**Kick-off: PEM electrolyser test station**

Laboratories that develop PEM water electrolysers need a test station that feeds a stack with direct current and hot pure water, holds its gases at pressure and measures what comes out. We plan 40 a year. It is a premium product: safety and sound data come before price.

**The customer's stack**
- Up to 150 kg on a base at least 400 mm square; 600 x 600 x 800 mm with fittings. It stands no higher than 1.2 m, with under 4 mm of sag.
- Up to 600 A or 100 V, 15 kW at peak; up to 40 cells, each read separately.
- Water at 1.5 to 30 L/min and up to 95 °C. Both gas sides at 1 to 40 bar, with 50 NL/min of hydrogen and 25 of oxygen.
- Three 20 mm tubes, three 6 mm pressure taps, two M12 cable lugs.

**Targets**
- Warm loop and stack from 20 to 80 °C within an hour.
- On a trip or power failure, bring both sides under 5 bar within five minutes, never more than 3 bar apart.
- If the full hydrogen flow leaks, keep the average in the exhaust air under 2%. Keep hydrogen and spilled water away from the electrics.

**The site**
- An indoor laboratory with aisles at front, rear and right. Services come from the left in 10 mm tube, with nitrogen at 3 bar. There is a floor drain.
- 380 V, 50 Hz, three phases, five wires, fused at 63 A.
- Two 160 mm exhaust ducts above; one draws 400 m³/h.
- The laboratory's 4U computer to IEC 60297 goes inside.
- Floor space 2.6 x 1.5 m, height 2.7 m. At most 1500 kg dry, delivered in one piece and lifted from the front on forks 150 x 60 mm.

**The maker**
We are a sheet-metal, frame and pipework shop with our own panel wiring. This volume pays for no press dies or injection moulds, and our tube bender has one former for each tube size.

The designer's answer:

## What the stack and the site demand

- **Pressure:** 40 bar is 4 MPa. Relief valves open at 44 bar, and a bursting disc backs up the oxygen side at 50.
- **Current:** 600 A at low voltage or 100 V at low current, never both, since 15 kW is the ceiling.
- **Leak:** 50 NL/min is 3 m³/h of hydrogen. In 300 m³/h of air that averages 1%.
- **Heat:** the loop holds about 16 L of water and 40 kg of steel, and the stack adds 150 kg. Together that is 16 x 4.2 + 190 x 0.5 = 162 kJ/K.

## Keeping gas, water and electrics apart in 2.6 m

| Choice | Option | At the brief's limits | Result |
|---|---|---|---|
| Electrics and plumbing | Side by side | 1250 + 1250 + a 750 bay = 3250 mm | Too long |
| | One above the other | Plates 1460 and 1570 high = 3030 mm | Too high |
| | Back to back | 1550 + 750 = 2300 mm | Chosen |
| DC supply | In the electrical room | 736 deep, the room about 320; flat on the wall it takes 736 x 445 of a full plate | No room |
| | Under the stack bench | Short bars, above the computer | Chosen |
| Gas pressure | Throttling control valve | Kv 0.0015 at 40 bar, 0.03 at 1 bar, at full flow alone | Range too wide once flow falls too |
| | Back-pressure regulator | Its diaphragm follows the flow; a motor sets the spring | Chosen |
| Vessel ends | Dished | Lighter, but every port needs a welded boss | Up to six ports an end |
| | Flat, 20 thick, but 28 on the 168 mm pipe and for the bolted lids | Ports tapped straight in | Chosen |

The tall cabinet has its electrical room in front and its wet room behind. A welded sheet 380 mm behind the door faces parts them, and foam closes it to deck and soffit. Cables cross in gas-tight glands. A fan blows room air into the front room, so leakage runs toward the wet side, which has its own extraction fan. The stack stands in an open bay on the right, under a hood on the site's exhaust.

## A bench that carries the stack and sheds water

The bench is one closed 1.5 mm sheet at 1035 mm, so a spill can't drip through it into the rack. Five 32 mm box sections under it spread the load over three bearers of 40 x 40 x 3. If one bearer takes all 1500 N at mid-span, it sags 1500 x 1180³ / (48 x 210 000 x 96 200) = 2.5 mm. Its end rails add 0.3 and the box section 0.1.

A tray under the wet room drains through the deck to the floor drain. A probe 1.5 mm above its floor reports water.

## Holding 40 bar, and letting it go

The oxygen separator is 168 x 4 pipe, with a hoop stress of 4 x 160 / 8 = 80 MPa, and 100 at the disc's 50 bar. A 3 mm wall would give 108 and 135, against the 115 MPa I allow for 316L. What wall tolerance, seam and the 40 mm nozzle hole leave of that has to be worked out before release.

Its heads are 28 thick. At 20, a plain disc would reach 1.24 x 4 x (80/20)² = 79 MPa, and up to twice that beside a port, which is over my 115. At 28 it is 2 x 1.24 x 5 x (80/28)² = 101 MPa there, even at the bursting disc's 50 bar, at the cost of 16 mm of shell. The lids of dryer and resin bed are 28 thick too: on their 148 mm bolt circle, 20 would give 2 x 1.24 x 4 x (74/20)² = 136 MPa, and 28 gives 69.

Valves that open without power vent each side through its own outlet. The pressure falls as exp(-kt), with k = 0.8 x A x 0.685 x √(RT) / V:

- hydrogen, 8 L through 0.5 mm: 0.015 /s
- oxygen, 9 L through 1 mm: 0.013 /s

Both pass 3 bar after about three minutes, less than 2 bar apart. With 0.8 L more gas on the oxygen side it would be 3 bar, so limits for the water levels must be set. Nitrogen then sweeps each side. Only its feed reaches both, through a check valve and a fail-open valve each; whether one check valve a side is enough is still to be settled.

## Moving hot water and small gas flows

The loop's water and the stack's wet hydrogen run in 20 x 1.5 tube: 30 L/min of water through a 17 mm bore is 2.2 m/s. The other lines run in 10 x 1. Most tubes have both ends facing the same way, so each pulls off without moving its fittings, once whatever stands in front of it is out. All bends have a centre-line radius of 25 on the small tube and 50 on the large one, to suit the two formers.

A side stream of 0.5 L/min is cooled before the ion-exchange resin, which hot water would damage.

## 600 A from a drawer

The supply rectifies the mains to 513 V, and a 4:1 transformer makes that 128 V. At 79% duty this gives 100 V, at 20% it gives 25 V. Outside the supply, copper bars of 40 x 10 carry 600 / 400 = 1.5 A/mm², and 2.3 across a bolt hole. The level runs are 20 mm apart, in glass-epoxy plates. Insulating boots cover the bay's two M12 studs. Behind them, in the wet room, the upright bars have 0.3 mm of epoxy as far as the rack, on all but their contact faces, and caps cover their nuts.

Six sockets of nine poles read 48 cells.

## What 40 a year allows

| Pieces | Material | Process | What it asks of the shape |
|---|---|---|---|
| Base, frame | S235 box, mostly 60 x 4 and 40 x 3 or 4 | Saw, drill, weld, powder coat | Square cuts, few sections |
| Doors, panels, roof | DC01, mostly 1.5 | Laser, fold, weld, powder coat | Inside radius 3, relieved corners |
| Tray, process panel, brackets | 304 | Laser, fold, passivate | Flat blanks |
| Vessels | 316L pipe and bar | Saw, turn, drill, TIG weld | Bevelled pipe, spigots on the heads |
| Tubes | 316L | CNC bending | One radius a size, straight ends |
| DC bars | Copper ETP | Laser, bend; epoxy coat on the upright two | Constant thickness, open bends |
| Bar insulators | G10 | Mill | Flat plates |
| Transformer primary | Litz in epoxy | Wind, cast | Resin 2 mm all round |
| Circuit boards | FR4 | Reflow | Flat, on spacers |

Pumps, valves, regulators, coolers, sensors, analysers, switchgear, power modules, ferrites, fans, locks and hinges are bought. Bought parts in the path of oxygen gas are ordered cleaned for oxygen.

## Building from the floor up

1. Weld the base; fit feet and tray.
2. Bolt the welded frame down with twelve M8.
3. Hang vessels and valves on the process panel. Fit what swings widest first, then the tubes.
4. Fit stack lines, pumps and tank.
5. Fit bench, bay wall, rack units and bars.
6. Fit resin bed and dryer, then the mounting plate, and lay its wiring.
7. Bolt on the roof with eight M8; hang doors and close the panels.

## Check against the brief

| Target | Verdict |
|---|---|
| 2.6 x 1.5 m, 2.7 m high | Met: 2347 x 1341 x 2405 mm over gland, locks, stop button and lamp |
| 1500 kg dry | To be weighed: estimated at 1150 to 1300 kg |
| One piece, forks 150 x 60 | Met: lanes 301 and 261 wide, 85 high |
| Stack room 600 x 600 x 800 | Met: 687 beyond the port stubs, 1300 deep, 937 high |
| Bench under 1.2 m, sag under 4 mm | Met: 1035 mm; 2.9 mm with one bearer taking all |
| 600 A, 100 V, 15 kW | To be tested |
| 40 cells | Met: 48 |
| 1.5 to 30 L/min, 95 °C | To be tested; the pump is rated 30 L/min at 2.5 bar |
| 1 to 40 bar, 50 and 25 NL/min | To be tested, with a proof test of every vessel |
| 20 to 80 °C in an hour | To be tested: 60 x 162 / 5.4 kW = 30 min before losses, with the 6 kW heater on 380 V |
| Under 5 bar in five minutes, 3 bar apart | To be tested: about three minutes, under 2 bar |
| Hydrogen under 2% | To be tested: 1% in the wet room if its fan gives 300 m³/h, 0.75% in the hood |
| Gas and water kept from electrics | Missed in part: pump motors, heater, valves and, under a cover, the upright DC bars are in the wet room. Every electrical device there is bought for hydrogen in zone 2 and for splashing water, which costs more, and the bars are coated, with caps over their nuts. Whether the buyer takes this is yet to be asked. The walls that shield the rest are to be tested with smoke and water |
| 63 A mains | Met: 27 + 9 + 2 + 0.6 + 1.3 = 40 A on the fullest phase |
| Stack, site and 4U computer connections | Met: three 20 mm stubs, three 6 mm taps, two M12 studs; 10 mm unions, two 160 mm collars; 4U in the rack |
| 40 a year, no press dies or injection moulds | No such tools, but the inverter's extruded heat sink needs a die of its own; its cost and the shop's hours for 40 have to be reckoned |
| Safety before price | Missed in part: blast relief, stop buttons at the bay and an isolator within reach are still to be designed |
| Price | Not costed |

**Weak spots, all still open**
- At 1 bar the cathode drain removes 0.34 L/min, against up to 0.33 arriving; it needs a larger orifice, sized for 40 bar too.
- Ventilation dilutes a leak, not a burst: 8 L at 40 bar release some 320 NL at once. The wet room needs a relief panel in its roof, so that a blast leaves upward and not through the doors; the roof offers 1.43 x 0.86 = 1.2 m², less the fan, and whether that is enough has to be worked out.
- With its drain blocked, the tray holds the tank's 36 L but not the loop's water as well. It must get a second drain, as the floor beams just above it leave no room for higher sides.
- The stop button is on the left front door, 1.1 m from the bay, and the isolator is round the left corner, where there is no aisle. The bay needs stop buttons of its own at front and rear, and the isolator must move to the front, where the mounting plate has to make room for it. The buttons' places and cables and the plate's new layout have to be worked out.

**Open points**
- The model that follows has no relief panel and no stop buttons at the bay, its isolator is still on the left, its cathode drain has the small orifice and its tray a single drain.
- All of these hold up its release, and so do the open questions of the separator's wall and the nitrogen check valves.

design.py (build123d, millimetres) builds the pieces and their assembly, and ends with product, the parts list, where each made piece names the folder of its shop programs. Part 1 of 9:

FILE: design.py
"""PEM electrolyser stack test station, 15 kW, 4 MPa.

Tall cabinet: electrical room in front, wet room behind a welded partition. Low cabinet: 19 inch rack under the stack bench.
x runs to the right from the left end, y backward from the door faces, z up from the floor.
"""

from contextlib import contextmanager
from functools import cache
from itertools import accumulate
from math import cos, hypot, radians, sin, tan
from typing import NamedTuple

from build123d import *


X, Y, Z, ORIGIN = Vector(1, 0, 0), Vector(0, 1, 0), Vector(0, 0, 1), Vector(0, 0, 0)
BOTH = (-1, 1)


def corners(a, b):
    """The four corners of a rectangle a by b about its middle."""
    return [(u * a / 2, v * b / 2) for u in BOTH for v in BOTH]


def polar(radius, angle):
    return Vector(radius * cos(radians(angle)), radius * sin(radians(angle)))


# Main sizes
LENGTH, DEPTH = 2300, 1300
BASE_Z, BENCH_Z, EAVE_Z, RIDGE_Z = 150, 1035, 1972, 2068
BAY_X = 1550  # face of the bay wall
MID_Y, MID_Z, BAY_MID_X = DEPTH / 2, (BASE_Z + EAVE_Z) / 2, (BAY_X + LENGTH) / 2
SHEET, PLATE, CORNER_GAP = 1.5, 3, 0.2
FOLD_RADIUS = 3  # inside the folds of panels and doors
KNEE = FOLD_RADIUS + SHEET
SKIN = 20  # from the outer faces to the frame
CLEAR = {3: 3.4, 4: 4.5, 5: 5.5, 6: 6.6, 8: 9, 10: 11, 12: 13.5}
CLINCH = {4: (5.4, 7.9, 2), 5: (6.4, 8.7, 2)}  # shank, body and height of self-clinching nuts

# Base
SKIRT, FLOOR_GAP = 4, 3
FORK_HEIGHT, FORK_RADIUS = 85, 25
FRONT_FORKS, END_FORK = ((330, 1005), (1335, 1970)), (330, 970)
GUIDE_LENGTH, GUIDE_CHANNEL = 700, (80, 40, 4)
BASE_TUBE, BASE_WALL = 60, 4
BASE_TUBE_Z = BASE_Z - PLATE - BASE_TUBE / 2
BASE_UNDER_Z = BASE_TUBE_Z - BASE_TUBE / 2
BASE_EDGE = SKIRT + BASE_TUBE / 2
BASE_CROSS_XS = (BASE_EDGE, 674, 1035, 1305, 1626, LENGTH - BASE_EDGE)
FOOT_PLATE, FOOT_PLATE_T, FOOT_THREAD = 160, 12, 16
FOOT_XS = (FRONT_FORKS[0][0] - 100, (FRONT_FORKS[0][1] + FRONT_FORKS[1][0]) / 2, FRONT_FORKS[1][1] + 100)  # a spanner reaches each through a fork opening
FOOT_NUT, CHANNEL_SETBACK = (24, 8), 200  # each centre channel stops short at one end, beside a middle foot

# Frame
TUBE, TUBE_WALL, BEAM_WALL = 40, 3, 4
NUT_STRIP, SOCKET_HOLE = (25, 8), 20  # flat bar for the M8 threads inside a beam; the hole by which a bolt reaches a rail's far wall
FRAME_IN, FRAME_MID = SKIN + TUBE, SKIN + TUBE / 2
POST_HEIGHT = EAVE_Z - BASE_Z
CLEAR_HEIGHT = POST_HEIGHT - 2 * TUBE
CORNER_POST, BAY_POST, PARTITION_POST = 120, 100, 60
BENCH_POST, STRIP = 60, 100
BENCH_X = BAY_X - SKIN
BAY_POST_X = BENCH_X - TUBE  # its left face
END_POST_X = LENGTH - BENCH_POST
ROOM_WIDTH, ROOM_X = BAY_POST_X - FRAME_IN, (BAY_POST_X + FRAME_IN) / 2
DOOR_RAIL = BAY_POST_X - SKIN - CORNER_POST
DOOR_RAIL_X, RACK_X = BAY_POST_X - DOOR_RAIL / 2, (BENCH_X + END_POST_X) / 2
RAIL_YS = (FRAME_MID, DEPTH - FRAME_MID)
DOOR_RAIL_BOLTS, BENCH_RAIL_BOLTS = (-590, -240, 240, 590), (-290, 290)
PARTITION_Y = 370  # middle of the partition's posts
SEAL_GAP, PARTITION_SEAL_Y = 2, PARTITION_Y + 22  # foam strips close the partition to the deck, the soffit and the bay wall's rib
RAIL_POST_GAP = (1100, 1800)  # the cross rails' right-hand post is left out behind the bay wall's fittings
CROSS_RAIL_ZS, CROSS_RAIL_BOLTS = (450, 1070, 1830), (-595, 0, 595)
FLOOR_BEAM_YS, FLOOR_BEAM_BOLTS = (790, 1170), (-605, -25, 605)
BEARER_SPAN = 560
FLOOR_TRAY = (DEPTH - FRAME_IN - PARTITION_Y - PARTITION_POST / 2 - 4, ROOM_WIDTH - 4, TUBE - 1)
# The tray drains through the deck; the site's hose leaves by the fork opening in the left end
FLOOR_TRAY_AT = Vector(ROOM_X, (PARTITION_Y + PARTITION_POST / 2 + DEPTH - FRAME_IN) / 2, BASE_Z)
FLOOR_DRAIN, TRAY_SPOUT, DRAIN_HOLE = Vector(150, FLOOR_TRAY_AT.Y), (25, 22, 60), 38
STRIP_SCREW_X, STRIP_SCREWS, KEY_HOLE = 70, (-560, 560), 12
SIDE_SCREWS, SIDE_SCREW_SPREAD = (-820, 0, 820), 15
POWER_PANEL, SERVICE_PANEL = (SKIN + 2, PARTITION_Y - 2), (PARTITION_Y + 2, DEPTH - SKIN - 2)  # from and to in y
SERVICE_STRIP, SERVICE_WINDOW = 120, (285, 1915)
SERVICE_X, SERVICE_NECK = SKIN + 5, 14  # the strip's back faces outward, and the union nuts stand clear of the side panel
ISOLATOR_Z, NETWORK_Z, CABINET_FAN_Z, GLAND_Z = 1620, 1400, 620, 330
ISOLATOR_DEPTH, ISOLATOR_ROWS, ISOLATOR_POLES = 80, 32, (-24, -8, 8, 24)
SPACER_D, SPACER_HOLE, SPACER_SPIGOT = 14, 9, 8.8  # rivet bushes under the panels' screws
SPACER_RIM, SPACER_RIM_T = 10.5, 0.5  # the spigot's end as it is spun over the sheet, under the screw's head
RACK_COVER_SCREWS = (-240, 240)
GLAND_THREAD, SIGNAL_GLAND_Z, POWER_GLAND_Z, SLING_HOLE, SLING_X = 32, 1925, 290, 30, 480

# Doors
DOOR_DEPTH, DOOR_LIP, DOOR_GAP, DOOR_CLEAR = 18, 10, 5, 6
DOOR_SWING, LOCK_TURN = 115, 90
BENCH_EDGE = 33.5
BENCH_RAIL_TOP = BENCH_Z - BENCH_EDGE
LOW_MID_Z = (BASE_Z + BENCH_RAIL_TOP) / 2
SEAM_X = (STRIP + BAY_POST_X) / 2
TALL_LEAF = ((BAY_POST_X - STRIP - 3 * DOOR_GAP) / 2, POST_HEIGHT - 2 * DOOR_CLEAR)
VENT_LEAF = (END_POST_X - BENCH_X - 2 * DOOR_GAP, BENCH_RAIL_TOP - BASE_Z - 2 * DOOR_CLEAR)
END_LEAF = ((DEPTH - 2 * BENCH_POST - 3 * DOOR_GAP) / 2, VENT_LEAF[1])
RAIL_LAP = TUBE - DOOR_CLEAR  # by which a leaf covers the rails
HINGE_INSET, HINGE_NOTCH, HINGE_START, HINGE_LENGTH, HINGE_PIN, HINGE_PLAY = 7, 58, 10, 18, 6, 0.1
HINGE_FLOAT = 2  # over the upper knuckle, for the tolerances of the welded frame and leaf
PIN_D, PIN_HEAD, PIN_LENGTH = HINGE_PIN - 0.08, (9, 2), 40
LOCK_INSET, LOCK_Z, LOCK_BARREL, LOCK_FLATS, LOCK_SQUARE = 34, 955, 19, 16, 8
LINK_PLAY, SHOULDER = 0.2, 6
CAM_DEPTH, CAM_THROW, CAM_REACH = SKIN + 0.5, 16, 34  # the cam swings in 0.5 behind its keeper or the other leaf's astragal
SHOULDER_LENGTH = 3.5
PIVOT_BOSS = CAM_DEPTH + 2 * PLATE - SHOULDER_LENGTH - SHEET  # the seal presses the head of a guide screw onto its rod
ROD_WIDTH, ROD_TIP, ROD_END_GAP, ROD_GUIDE, SLOT_SPARE = 16, (60, 24), 5, 26, 1.5
KEEPER_T, KEEPER_LEG, KEEPER_LEAN = 2, 18, 9
ASTRAGAL_LAP, ASTRAGAL_BACK, ASTRAGAL_LEG = 8, 14, 14  # the unlocked cam and rods pass its edge by 2
STAY_PIVOT, STAY_PIN = Vector(120, 25), Vector(200, 33)  # from the hinge, along the leaf and inward
KNUCKLE_REACH, STAY_BRACKET_TO, STAY_FLANGE, STAY_NOTCH = 12, 450, 30, (45, 16)  # the notch clears the frame's post
SEAL_INSET, SEAL_WIDTH, FOAM_T, SEAL_T = 3, 8, 3, 2.7  # the foam is squeezed by a third; behind the doors it is drawn as it settles
STIFFENER_X, STIFFENER_LENGTH, STIFFENER, SENSOR_DROP = 170, 1660, (40, 15, 1.5), 52
LEAF_STUD, RAIL_STUD = (60, 200), 200  # earth studs, from the hinged and the lower edge
GRIP_Z, GRIP_HEIGHT, GRIP_WIDTH = 1240, 480, 33
GRIP_LAP, GRIP_WALL_T = 20, 2
STOP_Z, STOP_STROKE, DEVICE_HOLE = 1250, 4, 22.5  # IEC 60947-5 hole for 22 mm devices
VENT_PITCH, VENT_COLUMNS, VENT_ROWS = 13.2, 41, 49
VENT_GRADES = ((130, 8), (230, 6), (270, 4))  # out to this distance from the middle, holes of this size

# Roof and hood
ROOF_LINE = ((0, EAVE_Z), (0, 2000), (1640, RIDGE_Z), (2060, RIDGE_Z), (LENGTH, 2000), (LENGTH, EAVE_Z))
NOSE_X, NOSE_Y = 2236, 130  # chamfer of the nose in plan
SOFFIT_TOP = EAVE_Z + SHEET
HOOD_RIM, HOOD_END_X, HOOD_Z = 120, 2212, 2048
HOOD_LINE = ((BAY_X, SOFFIT_TOP), (BAY_X, HOOD_Z), (2080, HOOD_Z), (HOOD_END_X, 2010), (HOOD_END_X, SOFFIT_TOP))
ARM_FROM, ARM_TO, ROOF_PAD = 500, 2200, (160, 40, 8)
LAMP_X, LAMP_DOWN_SLOPE, LAMP_LENGTH, HOOD_SLOTS_DOWN_SLOPE = 1592, 55, 600, 108
NIPPLE, NIPPLE_BORE, NIPPLE_HOLE = (11, 11), 4, 12  # hose ports of the airflow switches and the fan
# The nose of the roof is the hood's plenum: a bulkhead shuts it off, and the site's exhaust draws 400 m3/h from it by the hood collar
BULKHEAD_X, CROWN_SLOTS = BAY_X - 2 * SHEET, [(1860, 100 * k) for k in (-1, 0, 1)]
HOOD_LANE_Y, HOOD_GLAND_Z, HOOD_SWITCH_AT = 200, 2010, (1930, 380)  # the hood's cables lie under its liner, behind the front rim
HAND_HOLE, HAND_HOLE_X = (200, 140), 1380  # in the electrical room's ceiling, to the hood's gland
GAS_DETECTOR_X, FLAME_DETECTOR_X, DETECTOR_SCREWS = 1700, 1945, 90
TOWER_Y, TOWER_SCREW_RADIUS, TOWER_D, TOWER_KNUCKLE = 150, 27, 46, (20, 44)
TOWER_STEPS = (57, 90, 136, 324, 337)  # tops of foot, pole, cone, lens and cap above the roof
FAN_X, DUCT_Y, HOOD_DUCT_X, DUCT_D, DUCT_WALL = 700, 950, 1850, 160, 2
FAN_SIZE, FAN_DEPTH, FAN_SCREWS, FAN_FLANGE_T = 180, 60, 152, 5

# Bench and bay wall
DECK_BAR, DECK_BAR_WALL, DECK_BAR_YS = BENCH_EDGE - SHEET, 2, [200 * k for k in range(-2, 3)]  # box sections under the bench top
DECK_BAR_LENGTH = 656  # over all three bearers of the frame
WALL_Z, WALL_HEIGHT = (BENCH_Z + EAVE_Z) / 2, EAVE_Z - BENCH_Z - 2
WALL_SCREW_Y, WALL_SCREW_ZS = 75, (1215, 1350)
WALL_BOSS_Z = 1850  # its top is screwed from inside
RECESS, RECESS_Y, RECESS_Z = (165, 470), 437.5, 1505  # size, distance from the wall's middle, height
SOCKET_ZS, SOCKET_HEIGHT, SOCKET_DEPTH = (*(1309 + 57 * k for k in range(6)), 1688), 36, 19
SOCKETS = {"Panel socket": (136, SOCKET_ZS[:-1]), "Sense socket": (96, SOCKET_ZS[-1:])}  # width and heights of those for the cells, and of the one for the stack's voltage
SOCKET_END, SOCKET_RIM, SOCKET_FLOOR, SOCKET_POLE_PITCH = 18, 5, 3, 10  # of the housing round its insert
SOCKET_TAIL, SOCKET_TAP = (16, 18), 10  # height and reach of the terminal shroud behind the sheet; depth of the M4 holes in the housing's back
SHIELD_Z, SHIELD_REACH, SHIELD_FALL = 1644, 45, 27
PORT_PITCH, PORT_Z, TAP_Z = 180, 1405, 1590
HYDROGEN_Y, FEED_Y, RETURN_Y = PORT_YS = (MID_Y - PORT_PITCH, MID_Y, MID_Y + PORT_PITCH)
PORT_THREAD, TAP_THREAD, SERVICE_THREAD = 27, 10, 22
HOOK_Z, HOOK_HEIGHT, HOOK_REACH, HOOK_T, HOOK_SCREWS = 1118, 72, 67, 4, (28, 58)

# Rack to IEC 60297
RACK_UNIT, RACK_PANEL, RACK_HOLES, RACK_OPENING = 44.45, 482.6, 465.1, 450
RACK_FRONT_Y, RACK_REAR_Y, RACK_HALF = 130, 800, (BEARER_SPAN - TUBE) / 2
RACK_ANGLE, SHELF_ANGLE, SHELF_LENGTH = RACK_HALF - RACK_OPENING / 2, (60, 30), RACK_REAR_Y - RACK_FRONT_Y - 30  # legs of the two stock angles
COMPUTER_Z = 260
SUPPLY_Z, MONITOR_Z = COMPUTER_Z + 7 * RACK_UNIT, COMPUTER_Z + 12 * RACK_UNIT
RACK_SCREWS = {COMPUTER_Z: (37.7, 139.3), SUPPLY_Z: (37.7, 94.85), MONITOR_Z: (5.95, 82.15)}
SUPPLY, COMPUTER = (445, 736, 132.5), (430, 480, 176)
MONITOR, MONITOR_BOARD, BOARD_T, BOARD_LIFT = (430, 260, 84), (380, 130), 1.6, 8
BOARD_AT = Vector(0, MONITOR[1] - MONITOR_BOARD[1] / 2 - 1)
BOARD_SCREWS = [(x, s * (MONITOR_BOARD[1] / 2 - 6)) for x in (-180, -79, 25, 129) for s in BOTH]
CELL_HEADER_XS, BUS_HEADER_X, GROUP_CELLS = tuple(52 * k - 105 for k in range(6)), -158, 8  # six groups of eight cells
LACING_BAR, LACING_Y = (2 * RACK_HALF - 20, 40, PLATE), 500
MONITOR_LID_SCREWS, MONITOR_LIP = (408, 200), 20

# DC supply: x from its middle, y from the back of its front panel, z from its underside
# A six-pulse bridge charges a film link to 513 V. A full bridge at 60 kHz drives 4 turns against 1 + 1, at 0.17 T: 128 V a turn,
# so 100 V 150 A at 79% duty and 25 V 600 A at 20%. The choke of 1.4 uH is one pass of the minus bar through gapped ferrite, at 0.31 T peak.
# 20 uF in series with the primary keep direct current out of the core, and swing by 13 V. The diodes block 311 V at high mains, and twice that is half their rating.
# A baffle sends the fans' air through the two heat sinks; the rectifier's has 0.09 K/W for the 770 W of its diodes.
SUPPLY_AT = Vector(RACK_X, RACK_FRONT_Y, SUPPLY_Z)
CASE_T, CASE_LIP, CASE_TOP = 2, 18, SUPPLY[2] - SHEET
CASE_HALF = SUPPLY[0] / 2 - CASE_T  # to the inside of a wall
CASE_LID_SCREWS = [(s * (CASE_HALF - 9.5), 30 + 333 * k) for s in BOTH for k in range(3)]
REAR_FLANGE, REAR_SCREWS = 22, [(SUPPLY[1] - 14, z) for z in (60, 85)]
REAR_COUNTERSINK = 6.8  # the heads lie flush, so the case passes the rack angles by 2.5 a side
DISPLAY_AT, DISPLAY, DISPLAY_SCREWS = Vector(-60, -PLATE, 66), (118, 84, 32), (130, 94)
HANDLE_X, HANDLE_SPAN = 208, 88
FAN_WALL_Y, CASE_FAN, CASE_FAN_SCREWS, CASE_FAN_XS, CASE_FAN_Z = 70, (120, 38, 116), 105, (-125, 0, 125), 65  # size, depth and throat of a fan
SUPPLY_FANS = [f"supply fan {k + 1}" for k in range(len(CASE_FAN_XS))]
LOOM_X, LOOM_Z, LOOM_HOLE = -203, 109, 24
INLET_AT, INLET, INLET_PITCH, INLET_SCREWS = Vector(-175, SUPPLY[1], 32), (52, 30), 12, [(s * 33, 0) for s in BOTH]
NETWORK_AT, INTERLOCK_AT = Vector(-195, SUPPLY[1], LOOM_Z), Vector(-172, SUPPLY[1], 73)
CARRIER_HALF, CARRIER_YS, CARRIER_T, CARRIER_SCREWS = 203, (113, 708), 8, [(x, y) for x in (-100, 140) for y in (125, 410, 695)]
CARRIER_Z = CASE_T + CARRIER_T
SINK, SINK_BASE, SINK_FOOT, FIN_PITCH, FIN_GAP, FIN_GAPS = (120, 220, 45), 10, 12, 7.75, 6.1, 15
SINK_SCREWS, SINK_Z = corners(SINK[0] + SINK_FOOT, SINK[1] - 40), CARRIER_Z + SINK[2]
MODULE, MODULE_SCREWS, MODULE_FLANGE, POLE_PITCH, POLE_D = (106.4, 61.4, 30), corners(93, 48), 6, 28, 14  # 62 mm power module
POLE_Z = SINK_Z + MODULE[2]  # tops of all terminals
INVERTER_AT, RECTIFIER_AT = Vector(-65, 235), Vector(100, 405)  # middles of the two groups of modules
RECTIFIER_SINK, RECTIFIER_SINK_AT = (150, 242, 12), RECTIFIER_AT + X * 15
SINK_POSTS, SINK_POST, SINK_POST_THREAD = corners(130, 226), SINK[2] - RECTIFIER_SINK[2], 16
FOLDED_T, FOLDED_PITCH, FOLDED_COUNT, FOLDED_HEIGHT, FOLDED_LENGTH = 0.6, 3, 50, SINK_POST - 0.5, 210
AIR_BAFFLE_Y, AIR_BAFFLE_T, WALL_BAFFLE = 336.5, 2, (17, 92)  # it stands between the bridge and the first diode module
TRANSISTORS, BRIDGE_AT, DIODES = [INVERTER_AT - Y * 70, INVERTER_AT], INVERTER_AT + Y * 70, [RECTIFIER_AT + Y * 35 * s for s in BOTH]
BRIDGE_ROW, BRIDGE_PHASE_XS, SINK_SENSOR_AT = 14, (-32, -12, 8), RECTIFIER_AT + Vector(MODULE_SCREWS[0][0], 95)
CAN_D, CAN_POLES, CAN_SCREWS = 64.3, 28.5, [(s * 40, 0) for s in BOTH]
LINK_CANS, OUTPUT_CANS = [Vector(-171, y) for y in (162, 260)], [Vector(RECTIFIER_AT.X - 10 - CAN_POLES / 2, y) for y in (560, 632)]
LINK_POLES = {  # of the link's plus (1) and minus (-1) plate
    pole: [*(p - X * POLE_PITCH * (pole > 0) for p in (*TRANSISTORS, BRIDGE_AT - Y * BRIDGE_ROW)), *(p + Y * (pole * CAN_POLES / 2) for p in LINK_CANS)] for pole in BOTH}
LINK_X, LINK_YS, LINK_FILM = -192, (128, 301), 0.5
FILTER_AT, FILTER, AUXILIARY_AT, AUXILIARY = Vector(-172, 565), (60, 150, 70), Vector(-172, 382), (60, 96, 88)
TRANSFORMER_AT, CORE_COUNT = Vector(RECTIFIER_AT.X, (TRANSISTORS[0].Y + TRANSISTORS[1].Y) / 2), 4
CORE_WIDTH, CORE_LEG, CORE_YOKE, CORE_WINDOW = 100, 28, 14, 46  # ferrite E 100/60/28 and I 100/14/28
CORE_LENGTH, BARRIER_T, TURN_T, TURN_W, PRIMARY_BUILD, STRAP = CORE_COUNT * CORE_LEG, 2, 5, 18, 15.5, (14, 2)
FORMER = (CORE_LEG + 4, CORE_LENGTH + 4, 2.5)  # outside of the winding tube, with its corner radius
# Reinforced insulation: the primary is cast in epoxy, 2 thick all round. Both its straps leave by a nose at the front end, 10 from the earthed core and 22 from the secondary
RESIN_WALL, STRAP_OFF, RESIN_NOSE = 2, 8, 56
WINDOW_AIR = 4  # over the windings: casting and ferrite stray by 0.75, and the rest passes cooling air
WINDOW_Z = POLE_Z + 2 * (TURN_T + BARRIER_T) + WINDOW_AIR - CORE_WINDOW  # floor of the core's windows
PRIMARY_ZS = (WINDOW_Z + RESIN_WALL + STRAP[1], POLE_Z - RESIN_WALL - STRAP[1])  # the winding lies between its two straps
STRAP_Y, STRAP_END = TRANSFORMER_AT.Y - CORE_LENGTH / 2 - STRAP_OFF - STRAP[0], TRANSFORMER_AT.X + 10  # their front edges and tips
BLOCKER, BLOCKER_AT = (32, 58, 30), Vector(24, TRANSISTORS[1].Y - POLE_PITCH / 2)  # the blocking capacitor
BLOCKER_POLES = [Y * (s * POLE_PITCH / 2) for s in BOTH]
CENTRE_TAP, TAP_D, TAP_END = TRANSFORMER_AT + Y * 110, 24, 15  # the choke bar lies on a washer, and ends short of the upper turn's tail
TURN_TOPS = (POLE_Z + TURN_T, POLE_Z + 2 * TURN_T + BARRIER_T)
SNUBBER, SNUBBER_AT, SNUBBER_TAB = (68, 30, 20), Vector(0, 27, 104), (12, 1)  # from the rear diode module
CHOKE_AT, CHOKE_WINDOW, CHOKE_BUILD, CHOKE_LENGTH, CHOKE_GAP, CHOKE_PAIRS = Vector(-23, 430), (46, 16), 22, 136, 1.5, 2
SADDLE_T, SADDLE_FOOT, TRANSFORMER_SADDLE, CHOKE_SADDLE = 4, 20, (140, CORE_LENGTH), (126, 112)  # across and along the folds
TRANSFORMER_TIES, CHOKE_TIES = corners(CORE_WIDTH + 10, 80), corners(60, CHOKE_WINDOW[0] + 2 * CHOKE_BUILD + 10)
SHUNT_Y, OUTPUT_DROP, OUTPUT_SCREWS = 690, 30, [(s * 37, 0) for s in BOTH]
CONTROL_BOARD_AT, CONTROL_BOARD, CONTROL_BOARD_SCREWS = Vector(-65, 585), (120, 140), corners(108, 128)
CONTROL_HEADERS = {"J1": (-35, -60), "J2": (-50, 0), "J3": (0, 60), "J4": (50, 11), "J5": (-33, 60), "J6": (35, -60)}
CARRIER_BOND = Vector(155, 585)  # a strap from the chassis earths the bare carrier, and through it the filter's case, the heat sinks and the cores

# DC bars
BAR_W, BAR_T, BAR_Y = 40, 10, MID_Y + RECESS_Y
INSULATOR_T, TERMINAL_BODY, TERMINAL_COLLAR = 10, 30, (40, 14)  # the collar holds a 240 mm2 lug and its barrel clear of the recess
TERMINAL_STUD, STUD_LENGTH, STUD_TIP = 12, 75, TERMINAL_COLLAR[1] + 24  # a steel stud through the copper bears the nuts' 25 kN, at 300 MPa
BOOT_WALL, BOOT_STRETCH, BOOT_SLEEVE = 2, 1, (26, 45)  # a boot covers each terminal, and its sleeve the lug's barrel
BAR_WASHER, NUT_WASHER, BAR_NUT, BAR_BOLT = (29, 13, 3), (TAP_D, 13, 3), (18, 10.8), 45  # captive conical washers under heads and nuts
TERMINAL_X = BENCH_X - SHEET - INSULATOR_T  # back of the terminal plate
TERMINAL_FLATS, TERMINAL_LENGTH = 24, INSULATOR_T + 0.5  # the body is keyed in the plate, and stands proud of it so that the bar bears on copper
BAR_X = BENCH_X - SHEET - TERMINAL_LENGTH
PLUS_Z, MINUS_Z = 1680, 1455
TERMINAL_PLATE_Z, TERMINAL_SCREWS = (PLUS_Z + MINUS_Z) / 2, (120, 300)
MINUS_RUN_Z = SUPPLY_Z + POLE_Z + BAR_T / 2  # middle of the level run
PLUS_RUN_Z, PLUS_JOG = MINUS_RUN_Z - OUTPUT_DROP, 40
BUSHING_Z, BUSHING_SCREWS = (PLUS_RUN_Z + MINUS_RUN_Z) / 2, (90, 90)
LUG_X, LUG_YS = RECTIFIER_AT.X, [SUPPLY[1] + BAR_W * k for k in (1, 2)]  # the supply's output bolts: bar end 40 to DIN 43673
LINK_BOLT_YS = [*(RACK_FRONT_Y + y for y in LUG_YS), BAR_Y]
SHUNT_X = OUTPUT_CANS[0].X - CAN_POLES / 2 - BAR_W / 4  # of the bolt on the choke's side
CHOKE_Z, CHOKE_HALF = POLE_Z + BAR_T / 2, (CHOKE_WINDOW[1] + CHOKE_GAP) / 2 + CHOKE_BUILD
COVER_X, COVER_Y, COVER_FROM, COVER_TO, COVER_SCREW_Y, COVER_SCREW_ZS = 1445, 985, 560, 1780, 1220, (640, 1100, 1700)
# A screwed box round the links behind the supply: from the divider to the right-hand rack angle, with a gap in its floor for the supply's cables
LINK_COVER_XS, LINK_COVER_YS, LINK_COVER_ZS = (BENCH_X + SHEET, RACK_X + RACK_HALF), (RACK_FRONT_Y + SUPPLY[1] + 2, 1160), (562, 712)
LINK_COVER_TAB, LINK_COVER_SCREW_ZS, LINK_COVER_GAP = 36, (620, 680), (210, 150)

# Mounting plate
PLATE_Y, PLATE_T, PLATE_WIDTH, PLATE_FROM, PLATE_TO = PARTITION_Y - PARTITION_POST / 2 - 2.5, 2.5, 1250, 400, 1860
DIN_ZS, DIN_PITCH, DIN_LENGTH, DIN_HEIGHT, DIN_SCREWS = (1635, 1385, 1135, 885, 635), 250, 1000, 7.5, (-475, 0, 475)
TRUNK_ZS = tuple(z - DIN_PITCH / 2 for z in DIN_ZS[:-1])
TRUNK_W, TRUNK_H, TRUNK_LENGTH, RISER_TRUNK_LENGTH, RISER_TRUNK_X = 60, 80, 1040, 830, 555
TRUNK_SCREWS, TRUNK_SLOT, TRUNK_GAP = (-390, 0, 390), (14, CLEAR[5]), 26  # the screws pass through slots in the floor
POWER_LANE, CONTROL_LANE = 28, 58  # of the two looms in the ducts, above the plate
BREAKOUT_PITCH = 220  # least way along a loom between two places where wires leave it
EARTH_BAR, EARTH_BAR_AT, EARTH_BAR_SCREWS, EARTH_BAR_LIFT = (300, 20, 8), (580, 540), (-135, 135), TURN_T + BARRIER_T
EARTH_BAR_TAPS = [(24 * (k - 4.5), 0) for k in range(10)]
CABLE_STRIP, CABLE_STRIP_X = 80, 1445
SENSE_FUSE, SENSE_FUSE_AT, SENSE_FUSE_SCREWS = (28, 56, 28), Vector(1425, 1570), [(0, s * 36) for s in BOTH]
TIE_SLOT, TIE_SPAN, BRIDGE_HEIGHT, STUD_FLANGE, RING_T = (8, 3.5), 12, 8, 2, 1.2


class Device(NamedTuple):
    width: float
    height: float
    depth: float
    terminals: int  # in its upper and in its lower row
    grams: float
    colour: str
    what: str

    @property
    def shoulder(self):
        return DIN_HEIGHT + max(self.depth - 24, 0.7 * self.depth)

    def mouth(self, up, number):
        """Where the wire enters this terminal of the upper (1) or lower (-1) row."""
        return Vector(self.width * ((number - 0.5) / self.terminals - 0.5), up * self.height / 2, min(self.shoulder - 14, 48))


DEVICES = {
    "Main breaker": Device(72, 90, 70, 4, 520, "light grey", "circuit breaker 4-pole C50 400 V 10 kA"),
    "Distribution block": Device(204, 90, 50, 17, 560, "dark grey", "distribution block 4-pole 125 A, terminals for 16 mm2 with ferrules"),
    "Supply breaker": Device(54, 90, 70, 3, 380, "light grey", "circuit breaker 3-pole C32 400 V 10 kA"),
    "Heater breaker": Device(72, 90, 70, 4, 480, "light grey", "residual current breaker 4-pole C13 30 mA 400 V"),
    "Pump breaker": Device(45, 90, 80, 3, 300, "light grey", "protective breaker 3-pole 0.6 to 2.5 A 400 V"),
    "Control breaker": Device(36, 90, 70, 2, 250, "light grey", "circuit breaker 2-pole C6 230 V 10 kA"),
    "Supply contactor": Device(55, 90, 120, 5, 860, "dark grey", "contactor 3-pole 40 A 400 V with mirror contact, coil 24 V with suppressor"),
    "Contactor": Device(45, 77, 86, 5, 350, "dark grey", "contactor 3-pole 12 A 400 V with mirror contact, coil 24 V with suppressor"),
    "Inrush limiter": Device(95, 110, 120, 6, 900, "grey", "inrush current limiter 3-phase 400 V 32 A, 22 ohm a phase, bridged by its own relays after 0.15 s"),
    "Control supply": Device(86, 125, 129, 4, 1500, "grey", "power supply 230 V to 24 V 20 A"),
    "Fuse block": Device(72, 90, 70, 12, 160, "grey", "electronic circuit protector 24 V, 6 channels of 6 A"),
    "Inverter": Device(72, 128, 130, 10, 1200, "black", "frequency inverter 400 V 0.75 kW with safe torque off"),
    "Heater relay": Device(72, 110, 125, 5, 850, "black", "solid-state relay 3-phase 400 V 20 A with heat sink"),
    "Temperature limiter": Device(23, 99, 115, 4, 180, "grey", "latching safety temperature limiter 24 V"),
    "Safety relay": Device(135, 99, 115, 28, 600, "yellow", "safety controller 24 V, 20 inputs, with two force-guided relay outputs of 6 A"),
    "Gas alarm unit": Device(100, 90, 70, 16, 260, "grey", "gas alarm unit 24 V, 3 channels, a ventilation input and a fan output"),
    "Insulation monitor": Device(45, 93, 110, 4, 250, "light grey", "insulation monitor for 0 to 100 V DC, 24 V"),
    "Voltage transducer": Device(23, 99, 115, 4, 150, "blue", "isolating voltage transducer 0 to 100 V, 24 V"),
    "PLC": Device(130, 90, 75, 20, 550, "dark grey", "PLC 24 V with Ethernet and RS-485"),
    "Signal module": Device(125, 100, 75, 28, 290, "dark grey", "input and output module 24 V, RS-485, 28 field terminals with sensor supply and feed-throughs, outputs on a load supply of their own"),
    "Relay module": Device(72, 100, 75, 12, 210, "dark grey", "relay output module 24 V, RS-485, 6 channels"),
    "Network hub": Device(60, 90, 70, 10, 300, "dark grey", "Ethernet hub 24 V"),
    "Mains terminals": Device(60, 62, 50, 5, 150, "grey", "set of five terminal blocks 16 mm2: L1, L2, L3, N, PE"),
    "Load terminals": Device(60, 62, 50, 6, 110, "grey", "set of six terminal blocks 10 mm2, one for PE"),
    "Signal terminals": Device(73, 60, 50, 14, 120, "grey", "set of fourteen terminal blocks 2.5 mm2"),
}
DEVICE_ROWS = (  # from the top rail down: each device's tag, piece and x
    {"A1": ("Signal module", 345), "A2": ("Signal module", 475), "A6": ("Relay module", 580), "A7": ("Gas alarm unit", 672), "A8": ("Safety relay", 795),
     "A3": ("Signal module", 930), "A4": ("Signal module", 1070), "A5": ("Signal module", 1205)},
    {"A0": ("PLC", 360), "B1": ("Voltage transducer", 830), "B2": ("Insulation monitor", 930), "B3": ("Temperature limiter", 1030), "F7": ("Fuse block", 1165)},
    {"Q1": ("Main breaker", 340), "X1": ("Distribution block", 485), "F1": ("Supply breaker", 620), "F2": ("Heater breaker", 720), "F3": ("Pump breaker", 820),
     "F4": ("Pump breaker", 905), "F5": ("Control breaker", 990), "F6": ("Control breaker", 1075), "G1": ("Control supply", 1180)},
    {"K1": ("Supply contactor", 450), "R1": ("Inrush limiter", 542), "K2": ("Contactor", 630), "K5": ("Heater relay", 725), "K3": ("Contactor", 830),
     "T1": ("Inverter", 1010), "K4": ("Contactor", 1160)},
    {"X7": ("Signal terminals", 315), "X0": ("Mains terminals", 400), "X2": ("Load terminals", 760), "X3": ("Load terminals", 840), "X4": ("Load terminals", 920),
     "X5": ("Load terminals", 1005), "X6": ("Load terminals", 1080), "X8": ("Signal terminals", 1160), "A9": ("Network hub", 1240)},
)
LAYOUT = {tag: (piece, Vector(x, z)) for z, row in zip(DIN_ZS, DEVICE_ROWS) for tag, (piece, x) in row.items()}
DEVICE_JACKS = {"PLC": ((-1, 19), (1, 19)), "Network hub": ((1, 8), (-1, 3), (-1, 8))}  # RJ45 sockets, by row and place in it
SIGNAL_GLAND_XS = {**{tag: LAYOUT[tag][1].X for tag in ("A1", "A2", "A3", "A4", "A5")}, "A7": 765}
POWER_GLAND_XS = {"X2": 750, "X5": 995, "X6": 1080}
PARTITION_FACE = PLATE_Y + PLATE_T + TUBE
GLANDS = {tag: Vector(x, PARTITION_FACE, z) for xs, z in ((SIGNAL_GLAND_XS, SIGNAL_GLAND_Z), (POWER_GLAND_XS, POWER_GLAND_Z)) for tag, x in xs.items()}
PARTITION_GLANDS = [(p.X - ROOM_X, p.Z - MID_Z) for p in GLANDS.values()]

# Process plant
G14, G34, G112 = 13.16, 26.44, 47.8  # ISO 228 G1/4, G3/4 and G1 1/2
PIPE_PITCH = {G14: 1.337, G34: 1.814, G112: 2.309}
STUD = {G14: 12, G34: 16, G112: 20}  # length of the male threads
TAP_DRILL, PORT_CORE_DEPTH = {G14: 11.8, G34: 24.65, G112: 45}, 16.5
GAS, WATER = 10, 20  # tube diameters
TUBE_WALLS, BEND_RADIUS = {GAS: 1, WATER: 1.5}, {GAS: 25, WATER: 50}
FERRULE = {GAS: (19, 18, 30), WATER: (32, 24, 42)}  # across flats, tube's seat and nut's end from the port's face
ELBOW_RISE, ELBOW_SEAT = 20, 20
RELIEF_RISE, BRANCH_REACH, BRANCH_AT = 35, 18, 40
INLINE = {  # face to face
    "Check valve": 45, "Solenoid valve": 55, "Needle valve": 50, "Gas filter": 60, "Sample regulator": 55, "Sample orifice": 30, "Conductivity cell": 60, "Bursting disc": 40,
    "Swivel adapter": 35, "Run tee": 65, "Fail-open valve": 85, "Letdown orifice": 30,
}
COIL_ARM, KNOB_ARM, COIL_AT = ((20, 22), (36, 58), (12, 70)), ((14, 26), (6, 38), (28, 50)), 30.5  # diameter and reach of each step of a valve's side arm
LETDOWN_ORIFICE = 1.6  # at 1 bar the two interlocked valves, in turn, pass the 0.33 L/min that the protons drag to the cathode
DRAIN_NECK, DRAIN_VALVE = 45, 85  # the drain valves stand on slim necks, beyond the union nut beside them
GAUGE_AT, GAUGE, GAUGE_RISE = X * 45, (63, 28), 66  # on the lids of dryer and resin bed, where a fitter opens each side
PANEL_Y, PANEL_FROM, PANEL_TO, STANDOFF = 540, 330, 1900, 110  # face of the process panel; vessel axes stand off it
PLANT_Y, VALVE_STANDOFF, VALVE_SCREWS = PANEL_Y + STANDOFF, 45, ((-20, -42), (20, -42))
VALVE_Y = PANEL_Y + VALVE_STANDOFF
LARGE, MEDIUM, SMALL = (168, 4), (114.3, 3), (88.9, 3)  # shell pipes
HEAD_T, SPIGOT, NOZZLE_D, NOZZLE_LENGTH, NOZZLE_OUT, NOZZLE_DROP = 20, 3, 40, 24, 15, 90  # the drop is from the vessel's top
THICK_HEAD_T = 28  # of the 168 mm heads and the bolted lids
HEAD_CHAMFER, SPIGOT_PLAY = 2, 0.6
ROOT_FACE = 0.5  # the shells' ends are bevelled at 45 degrees down to this, and welded right through onto the heads' spigots
FLANGE_D, FLANGE_T, FLANGE_CIRCLE, FLANGE_BOLTS = 172, 18, 148, 6
RING_BORE, RING_CORD, RING_GROOVE, SCREEN_D, SCREEN_T = 116, 3, 2.3, 106, 3
LUG_T, LUG_INSET, LUG_DROP, LUG_EAR = 4, 35, 30, 9
HEADS = {  # pipe, thread in the middle, radius and angles of the G1/4 ports round it; at 45 they leave 68 for a spanner on a G3/4 fitting
    "Large top head": (LARGE, G34, 55, (0, 72, 144, 216, 288)),
    "Large bottom head": (LARGE, G34, 55, (0, 180)),
    "Medium top head": (MEDIUM, G34, 45, (0, 180, 270)),
    "Medium bottom head": (MEDIUM, G34, 45, (90, 270)),
    "Medium drain head": (MEDIUM, G14, 0, ()),
    "Heater head": (MEDIUM, G112, 0, ()),
    "Small top head": (SMALL, None, 24, (30, 150, 270)),
    "Oxygen pot head": (SMALL, None, 28, (45, 135, 225, 315)),
    "Small bottom head": (SMALL, G14, 0, ()),
}
ENDS = HEADS | {"Cooler head": (MEDIUM, G34, 45, (90, 180)), "Condenser head": (SMALL, None, 33, (30, 150, 270))}  # and the tops of the bought coolers: the first two ports are the coolant's
SHELLS = {"Large shell": (LARGE, 604), "Nozzle shell": (MEDIUM, 500), "Medium shell": (MEDIUM, 500), "Small shell": (SMALL, 250)}
PROBE_LENGTH, BED_LITRES, WORKING_BAR = 60, 4.5, 40
# The loop cooler's 0.15 m2 take 5 kW from water at 60 C with coolant at 20 C. The condensers and the resin cooler are sample coolers of 0.05 m2,
# in a row on the chilled water; the last brings the side stream of 0.5 L/min from 95 C to under 50 C, which takes 1.6 kW
PASSAGE, COOLANT_TUBE = GAS + 0.1, (9, 7)  # behind a head's ports; outside and bore of a cooler's tube


def head_t(pipe):
    return THICK_HEAD_T if pipe == LARGE else HEAD_T


class Vessel(NamedTuple):
    foot: Vector  # middle of its bottom face
    shell: str
    bottom: str
    top: str
    nozzle: Vector = None
    unit: str = None  # the bought piece, if the maker doesn't weld it

    @property
    def height(self):
        pipe, length = SHELLS[self.shell]
        return head_t(pipe) + length + (FLANGE_T + THICK_HEAD_T if self.top == "Cartridge lid" else head_t(pipe))


POT, CARTRIDGE = ("Small shell", "Small bottom head", "Small top head"), ("Medium shell", "Medium drain head", "Cartridge lid")
SAMPLE_COOLER = ("Small shell", "Small bottom head", "Condenser head", None, "Sample cooler")
VESSELS = {
    "oxygen separator": Vessel(Vector(880, PLANT_Y, 700), "Large shell", "Large bottom head", "Large top head", X),
    "hydrogen separator": Vessel(Vector(660, PLANT_Y, 820), "Nozzle shell", "Medium drain head", "Medium top head", -Y),
    "cooler": Vessel(Vector(1090, PLANT_Y, 480), "Medium shell", "Medium bottom head", "Cooler head", unit="Loop cooler"),
    "heater": Vessel(Vector(1250, PLANT_Y, 480), "Nozzle shell", "Medium bottom head", "Heater head", X),
    "oxygen condenser": Vessel(Vector(1030, PLANT_Y, 1500), *SAMPLE_COOLER),
    "hydrogen condenser": Vessel(Vector(510, PLANT_Y, 1500), *SAMPLE_COOLER),
    "resin cooler": Vessel(Vector(735, PLANT_Y, 380), *SAMPLE_COOLER),
    "oxygen pot": Vessel(Vector(1160, PLANT_Y, 1500), *POT[:2], "Oxygen pot head"),
    "hydrogen pot": Vessel(Vector(380, PLANT_Y, 1500), *POT),
    "drain pot": Vessel(Vector(520, PLANT_Y, 400), *POT),
    "dryer": Vessel(Vector(230, 1100, 925), *CARTRIDGE),  # like the resin bed, just inside the rear doors with room over its lid
    "resin bed": Vessel(Vector(1250, 1050, 400), *CARTRIDGE),
}
CONTROL_VALVES = {"oxygen valve": Vector(1320, VALVE_Y, 1560), "hydrogen valve": Vector(450, VALVE_Y, 900), "coolant valve": Vector(330, VALVE_Y, 520)}
VALVE_HALF, VALVE_STROKE = 35, 6
# The gases leave by back-pressure regulators: 50 NL/min of hydrogen need Kv 0.0015 at 40 bar and 0.03 at 1 bar, 25 of oxygen twice that.
# A motor only sets the spring; without power the vent valves let both sides down.
REGULATORS, REGULATOR_SEAT = ("oxygen valve", "hydrogen valve"), 1.6
GAS_METER_AT, GAS_METER_HALF = Vector(265, VALVE_Y, 970), 45
ANALYSER_AT, ANALYSER, ANALYSER_PORTS, ANALYSER_SCREWS = Vector(770, VALVE_Y, 1680), (200, 160), 50, (224, 120)
LEAK_DETECTOR_AT, AIRFLOW_SWITCH_AT = Vector(700, PANEL_Y, 1864), Vector(830, PANEL_Y, 1864)
BAFFLE, BAFFLE_OFF = (40, 100, 2), 20  # it hangs in front of a separator's inlet, this far off the axis
CLAMP_POST, CLAMP_POST_WALL, CLAMP_POST_AT, CLAMP_POST_LENGTH, CLAMP_STAY_ZS, CLAMP_STAY_TAB = 30, 4, Vector(445, 795, 420), 1490, (550, 1620), 36
CLAMP_HALF, CLAMP_GAP, CLAMP_SCREWS = (20, 34, 10), 0.6, [(0, -10), (0, 10)]  # light series to DIN 3015
PUMP_PLATE_T, PUMP_PLATE_YS = 8, (760, 1200)
PUMP_FLOOR_Z = BASE_Z + 2 * TUBE + PUMP_PLATE_T
LEAK_PROBE_AT, LEAK_PROBE = Vector(1320, 835, PUMP_FLOOR_Z), 85  # its tip stands 1.5 over the floor tray, at the far end from the drain
PUMP_HEIGHT, PUMP_OUTLET = 100, Vector(0, 30, 90)
PUMP_AT = Vector(VESSELS["oxygen separator"].foot.X, 790, PUMP_FLOOR_Z + PUMP_HEIGHT)  # middle of the suction face
PUMP_BOLTS = [(x, 230 + y) for x, y in corners(176, 160)]
DOSER_HEIGHT, DOSER_HEAD, DOSER_STROKE = 135, 50, 15
DOSER_AT = Vector(640, 1090, PUMP_FLOOR_Z + DOSER_HEIGHT)  # middle of the make-up pump's head
DOSER_BOLTS = [(x, y - 155) for x, y in corners(148, 120)]
TANK_AT, TANK, TANK_WALL, TANK_LID_T, TANK_BOLTS = Vector(340, 980, PUMP_FLOOR_Z), (280, 300, 442), 2, 5, (312, 140)
TANK_FILL, TANK_BREATHER, TANK_OVERFLOW, TANK_OUTLET_Z, TANK_BOSS_D = Vector(-80, -100), Vector(80, -100), Vector(-80, 20), 290, 25
TANK_TOP = TANK_AT + Z * (PLATE + TANK[2] + TANK_LID_T)
STAND, STAND_FOOT, STAND_BOLTS = (170, 40, 680), (230, 140, 6), (200, 100)
STAND_AT = Vector(VESSELS["resin bed"].foot.X, VESSELS["resin bed"].foot.Y - STANDOFF, PUMP_FLOOR_Z)
DRYER_BRACKET, DRYER_BRACKET_AT = (520, 30, 290), Vector(SKIN, VESSELS["dryer"].foot.Y - STANDOFF - PLATE, VESSELS["dryer"].foot.Z + 250)
DRYER_BRACKET_SCREWS = [DRYER_BRACKET_AT.Z + 220 * s for s in BOTH]
WATER_METER_AT, WATER_METER_LENGTH, STACK_CHECK_X, STACK_CHECK_LENGTH = Vector(1430, FEED_Y, 1090), 80, 1400, 30
FEED_TEE_AT, PROBE_TEE_LENGTH = Vector(WATER_METER_AT.X, FEED_Y, 1260), 40  # the tees take the stack's inlet and outlet temperatures
RETURN_TEE_AT = Vector(STACK_CHECK_X + (STACK_CHECK_LENGTH - PROBE_TEE_LENGTH) / 2, RETURN_Y, PORT_Z)
RETURN_JOG_X, SERVICE_BODY, TAP_BODY = 1080, 35, 20
SERVICES = {
    "drain": 325, "cooling water out": 450, "cooling water in": 520, "chilled water out": 610, "tank overflow": TANK_TOP.Z + ELBOW_RISE, "drain pot vent": 780, "pure water in": 840,
    "hydrogen out": GAS_METER_AT.Z, "hydrogen condensate": 1110, "hydrogen relief": 1160, "oxygen condensate": 1210, "burst vent": 1255, "oxygen vent": 1325, "oxygen relief": 1380, "hydrogen vent": 1435,
    "anode nitrogen": 1510, "oxygen out": 1560, "sample vent": 1680, "cathode nitrogen": 1758, "chilled water in": 1810,
}


class Port(NamedTuple):
    face: Vector
    way: Vector
    inline: tuple = ()  # valves and the like, screwed one into the other
    side: Vector = None  # the way their coils and knobs point

    @property
    def mouth(self):
        return self.face + self.way * sum(INLINE[name] for name in self.inline)

    @property
    def branch(self):
        """The side port's face, where the last unit is a run tee."""
        return self.mouth + self.way * (BRANCH_AT - INLINE["Run tee"]) + self.side * BRANCH_REACH


def top(name, angle=None, *inline, side=-X):
    vessel = VESSELS[name]
    return Port(vessel.foot + Z * vessel.height + (ORIGIN if angle is None else polar(ENDS[vessel.top][2], angle)), Z, inline, side)


def bottom(name, angle=None, *inline, side=-X):
    vessel = VESSELS[name]
    return Port(vessel.foot + (ORIGIN if angle is None else polar(HEADS[vessel.bottom][2], angle)), -Z, inline, side)


def nozzle(name):
    vessel = VESSELS[name]
    (d, _), _ = SHELLS[vessel.shell]
    return Port(vessel.foot + Z * (vessel.height - NOZZLE_DROP) + vessel.nozzle * (d / 2 + NOZZLE_OUT), vessel.nozzle)


def service(name):
    return Port(Vector(SERVICE_X + PLATE + SERVICE_BODY, PLANT_Y, SERVICES[name]), X)


def valve(name, way):
    return Port(CONTROL_VALVES[name] + way * VALVE_HALF, way)


def relief_seat(name):
    return top(name, 0, "Swivel adapter", "Run tee", side=Y)


def relief(name):
    return Port(relief_seat(name).mouth + Z * RELIEF_RISE + Y * BRANCH_REACH, Y)


def vent(gas):
    """On the tee under the relief valve. The metering screws are locked at orifices of 0.5 for the 8 L of hydrogen and 1 for the 9 L of oxygen:
    both fall from 40 bar to 3 in three minutes, within 2 bar of each other."""
    return Port(relief_seat(f"{gas} separator").branch, Y, ("Fail-open valve",), X if gas == "oxygen" else -X)


def pot_drain(name, side):
    """The needle valve throttles it; the solenoid opens for a set time when the level switch is wet, and leaves a water seal."""
    return bottom(name, None, "Needle valve", "Solenoid valve", side=side)


# Each side has its own nitrogen. The cathode's goes in at its tap, through the stack, and on by the check valve to the separator.
# The valves open without power, and the site's 3 bar sweep each side to its vent once its pressure is down
PURGE = ("Check valve", "Fail-open valve")
CATHODE_TAP = Port(Vector(BAY_X - SHEET - TAP_BODY, HYDROGEN_Y, TAP_Z), -X, ("Run tee",), Z)
CATHODE_PURGE = Port(CATHODE_TAP.branch, Z, PURGE, -X)
ANODE_PURGE = top("oxygen separator", 216, *PURGE, side=polar(1, 195))
SIDE_STREAM = bottom("cooler", 90, "Swivel adapter", "Needle valve", "Conductivity cell")

# The dried hydrogen is read for its dew point ahead of its regulator, and for oxygen behind it
HYDROGEN_TEES = {probe: valve("hydrogen valve", way)._replace(inline=("Run tee",), side=Z) for probe, way in (("Dew point probe", X), ("Oxygen probe", -X))}


def analyser(side):
    return Port(ANALYSER_AT + Vector(side * ANALYSER_PORTS, 0, ANALYSER[1] / 2), Z)


def lug_heights(vessel):
    pipe, length = SHELLS[vessel.shell]
    low = vessel.foot.Z + head_t(pipe)
    return low + LUG_INSET, low + length - LUG_INSET - 90 * (vessel.nozzle is not None)


def lug_screws(vessel):
    """x and z of the four screws that hold a vessel."""
    return [(vessel.foot.X + s * (SHELLS[vessel.shell][0][0] / 2 + LUG_EAR), z - LUG_DROP) for z in lug_heights(vessel) for s in BOTH]


# Tubes whose two ends point the same way, so that each pulls off by itself: diameter, from, to, that way, the y or z
# at which it runs across, and its corners there as x and z. They are fitted in this order
JUMPERS = {
    "Discharge tube": (WATER, Port(PUMP_AT + PUMP_OUTLET, Z), top("cooler"), Z, 1160, ()),
    "Crossover tube": (WATER, bottom("cooler"), bottom("heater"), -Z, 360, ()),
    "Oxygen pot tube": (GAS, top("oxygen condenser", 270), top("oxygen pot", 135), Z, 1865, ()),
    "Hydrogen pot tube": (GAS, top("hydrogen condenser", 270), top("hydrogen pot", 270), Z, 1865, ()),
    "Dryer inlet tube": (GAS, top("hydrogen pot", 150), top("dryer"), Z, 1915, ()),
    "Chilled link tube": (GAS, top("hydrogen condenser", 30), top("oxygen condenser", 150), Z, 1865, ()),
    "Sample tube": (GAS, top("oxygen pot", 225, "Sample regulator", "Sample orifice", side=-Y), analyser(1), Z, 1940, ()),
    "Gas meter tube": (GAS, HYDROGEN_TEES["Oxygen probe"], Port(GAS_METER_AT + X * GAS_METER_HALF, X), Y, 660, ()),
    "Dry gas tube": (GAS, bottom("dryer", None, "Gas filter"), HYDROGEN_TEES["Dew point probe"], Y, 1170, ()),
    "Hydrogen outlet tube": (GAS, Port(GAS_METER_AT - X * GAS_METER_HALF, -X), service("hydrogen out"), Y, 740, ()),
    "Oxygen valve tube": (GAS, top("oxygen pot", 45), valve("oxygen valve", -X), Y, 740, ((1265, 1810),)),
    "Letdown tube": (GAS, bottom("hydrogen separator", None, "Solenoid valve", "Letdown orifice"), top("drain pot", 30), Y, 740, ()),
    "Pot vent tube": (GAS, top("drain pot", 150), service("drain pot vent"), Y, 740, ((top("drain pot", 150).face.X, SERVICES["drain pot vent"]),)),
    "Drain tube": (GAS, bottom("drain pot", None, "Solenoid valve", side=X), service("drain"), Y, 740, ()),
    "Coolant inlet tube": (GAS, service("cooling water in"), valve("coolant valve", -X), Y, 740, ()),
    "Hydrogen condensate tube": (GAS, pot_drain("hydrogen pot", X), service("hydrogen condensate"), Y, 740, ((bottom("hydrogen pot").face.X, SERVICES["hydrogen condensate"]),)),
    "Oxygen condensate tube": (GAS, pot_drain("oxygen pot", -X), service("oxygen condensate"), Y, 770, ((bottom("oxygen pot").face.X, SERVICES["oxygen condensate"]),)),
    "Coolant feed tube": (GAS, valve("coolant valve", X), top("cooler", 180), Y, 770, ((top("cooler", 180).face.X, SERVICES["cooling water in"]),)),
    "Coolant return tube": (GAS, top("cooler", 90), service("cooling water out"), Y, 770, ((top("cooler", 90).face.X, SERVICES["cooling water out"]),)),
    "Oxygen outlet tube": (GAS, valve("oxygen valve", X), service("oxygen out"), Y, 770, ()),
    "Sample vent tube": (GAS, analyser(-1), service("sample vent"), Y, 770, ((analyser(-1).face.X, SERVICES["sample vent"]),)),
    "Chilled feed tube": (GAS, service("chilled water in"), top("hydrogen condenser", 150), Y, 770, ()),
    "Side stream tube": (GAS, SIDE_STREAM, bottom("resin cooler"), Y, 770, ((SIDE_STREAM.face.X, 410),)),
    "Chilled return tube": (GAS, top("resin cooler", 150), service("chilled water out"), Y, 770, ((top("resin cooler", 150).face.X, SERVICES["chilled water out"]),)),
    "Oxygen riser tube": (GAS, top("oxygen separator", 72), bottom("oxygen condenser"), Y, 790, ()),
    "Hydrogen riser tube": (GAS, top("hydrogen separator", 180), bottom("hydrogen condenser"), Y, 790, ()),
    "Hydrogen vent tube": (GAS, vent("hydrogen"), service("hydrogen vent"), Y, 820, ()),
    "Oxygen vent tube": (GAS, vent("oxygen"), service("oxygen vent"), Y, 820, ((vent("oxygen").face.X, SERVICES["oxygen vent"]),)),
    "Nitrogen tube": (GAS, service("anode nitrogen"), ANODE_PURGE, Y, 820, ()),
    "Purge link tube": (GAS, service("cathode nitrogen"), CATHODE_PURGE, Y, 820, ()),
    "Burst vent tube": (GAS, top("oxygen separator", 144, "Bursting disc"), service("burst vent"), Y, 850, ((top("oxygen separator", 144).face.X, SERVICES["burst vent"]),)),
    "Hydrogen relief tube": (GAS, relief("hydrogen separator"), service("hydrogen relief"), Y, 880, ((relief("hydrogen separator").face.X, SERVICES["hydrogen relief"]),)),
    "Oxygen relief tube": (GAS, relief("oxygen separator"), service("oxygen relief"), Y, 910, ((relief("oxygen separator").face.X, SERVICES["oxygen relief"]),)),
    "Tank fill tube": (GAS, service("pure water in"), Port(TANK_TOP + TANK_FILL, Z, ("Solenoid valve",), X), Y, 960, (((TANK_AT + TANK_FILL).X, SERVICES["pure water in"]),)),
    "Overflow tube": (GAS, Port(TANK_TOP + TANK_OVERFLOW, Z), service("tank overflow"), Y, 1090, ()),
    "Chilled drop tube": (GAS, top("oxygen condenser", 30), top("resin cooler", 30), Y, 940, ((top("resin cooler", 30).face.X, 1515),)),
    "Resin feed tube": (GAS, top("resin cooler", 270, "Swivel adapter"), top("resin bed"), Y, 1140, ((top("resin cooler").face.X, top("resin bed").face.Z + ELBOW_RISE),)),
    "Resin return tube": (GAS, bottom("resin bed", None, "Conductivity cell", side=X), bottom("oxygen separator", 0), Y, 1170, ((1050, 320), (1050, 680))),
    "Tank outlet tube": (GAS, Port(Vector(TANK_AT.X + TANK[0] / 2 + NOZZLE_OUT, DOSER_AT.Y, TANK_OUTLET_Z), X), Port(DOSER_AT - Z * DOSER_HEAD, -Z), Y, 1170, ()),
    "Makeup tube": (GAS, Port(DOSER_AT + Z * DOSER_HEAD, Z), bottom("oxygen separator", 180, "Check valve"), Y, 1170, ((DOSER_AT.X, 635),)),
}


def seat(port, d, way=None):
    """Where a tube ends in the fitting on that port: a straight connector, or an elbow if it leaves another way."""
    return port.mouth + port.way * FERRULE[d][1] if way in (None, port.way) else port.mouth + port.way * ELBOW_RISE + way * ELBOW_SEAT


def jumper_path(d, start, end, way, level, bends):
    a, b = seat(start, d, way), seat(end, d, way)
    if way == Y:
        return [a, *(Vector(x, level, z) for x, z in ((a.X, a.Z), *bends, (b.X, b.Z))), b]
    return [a, Vector(a.X, a.Y, level), Vector(b.X, b.Y, level), b]
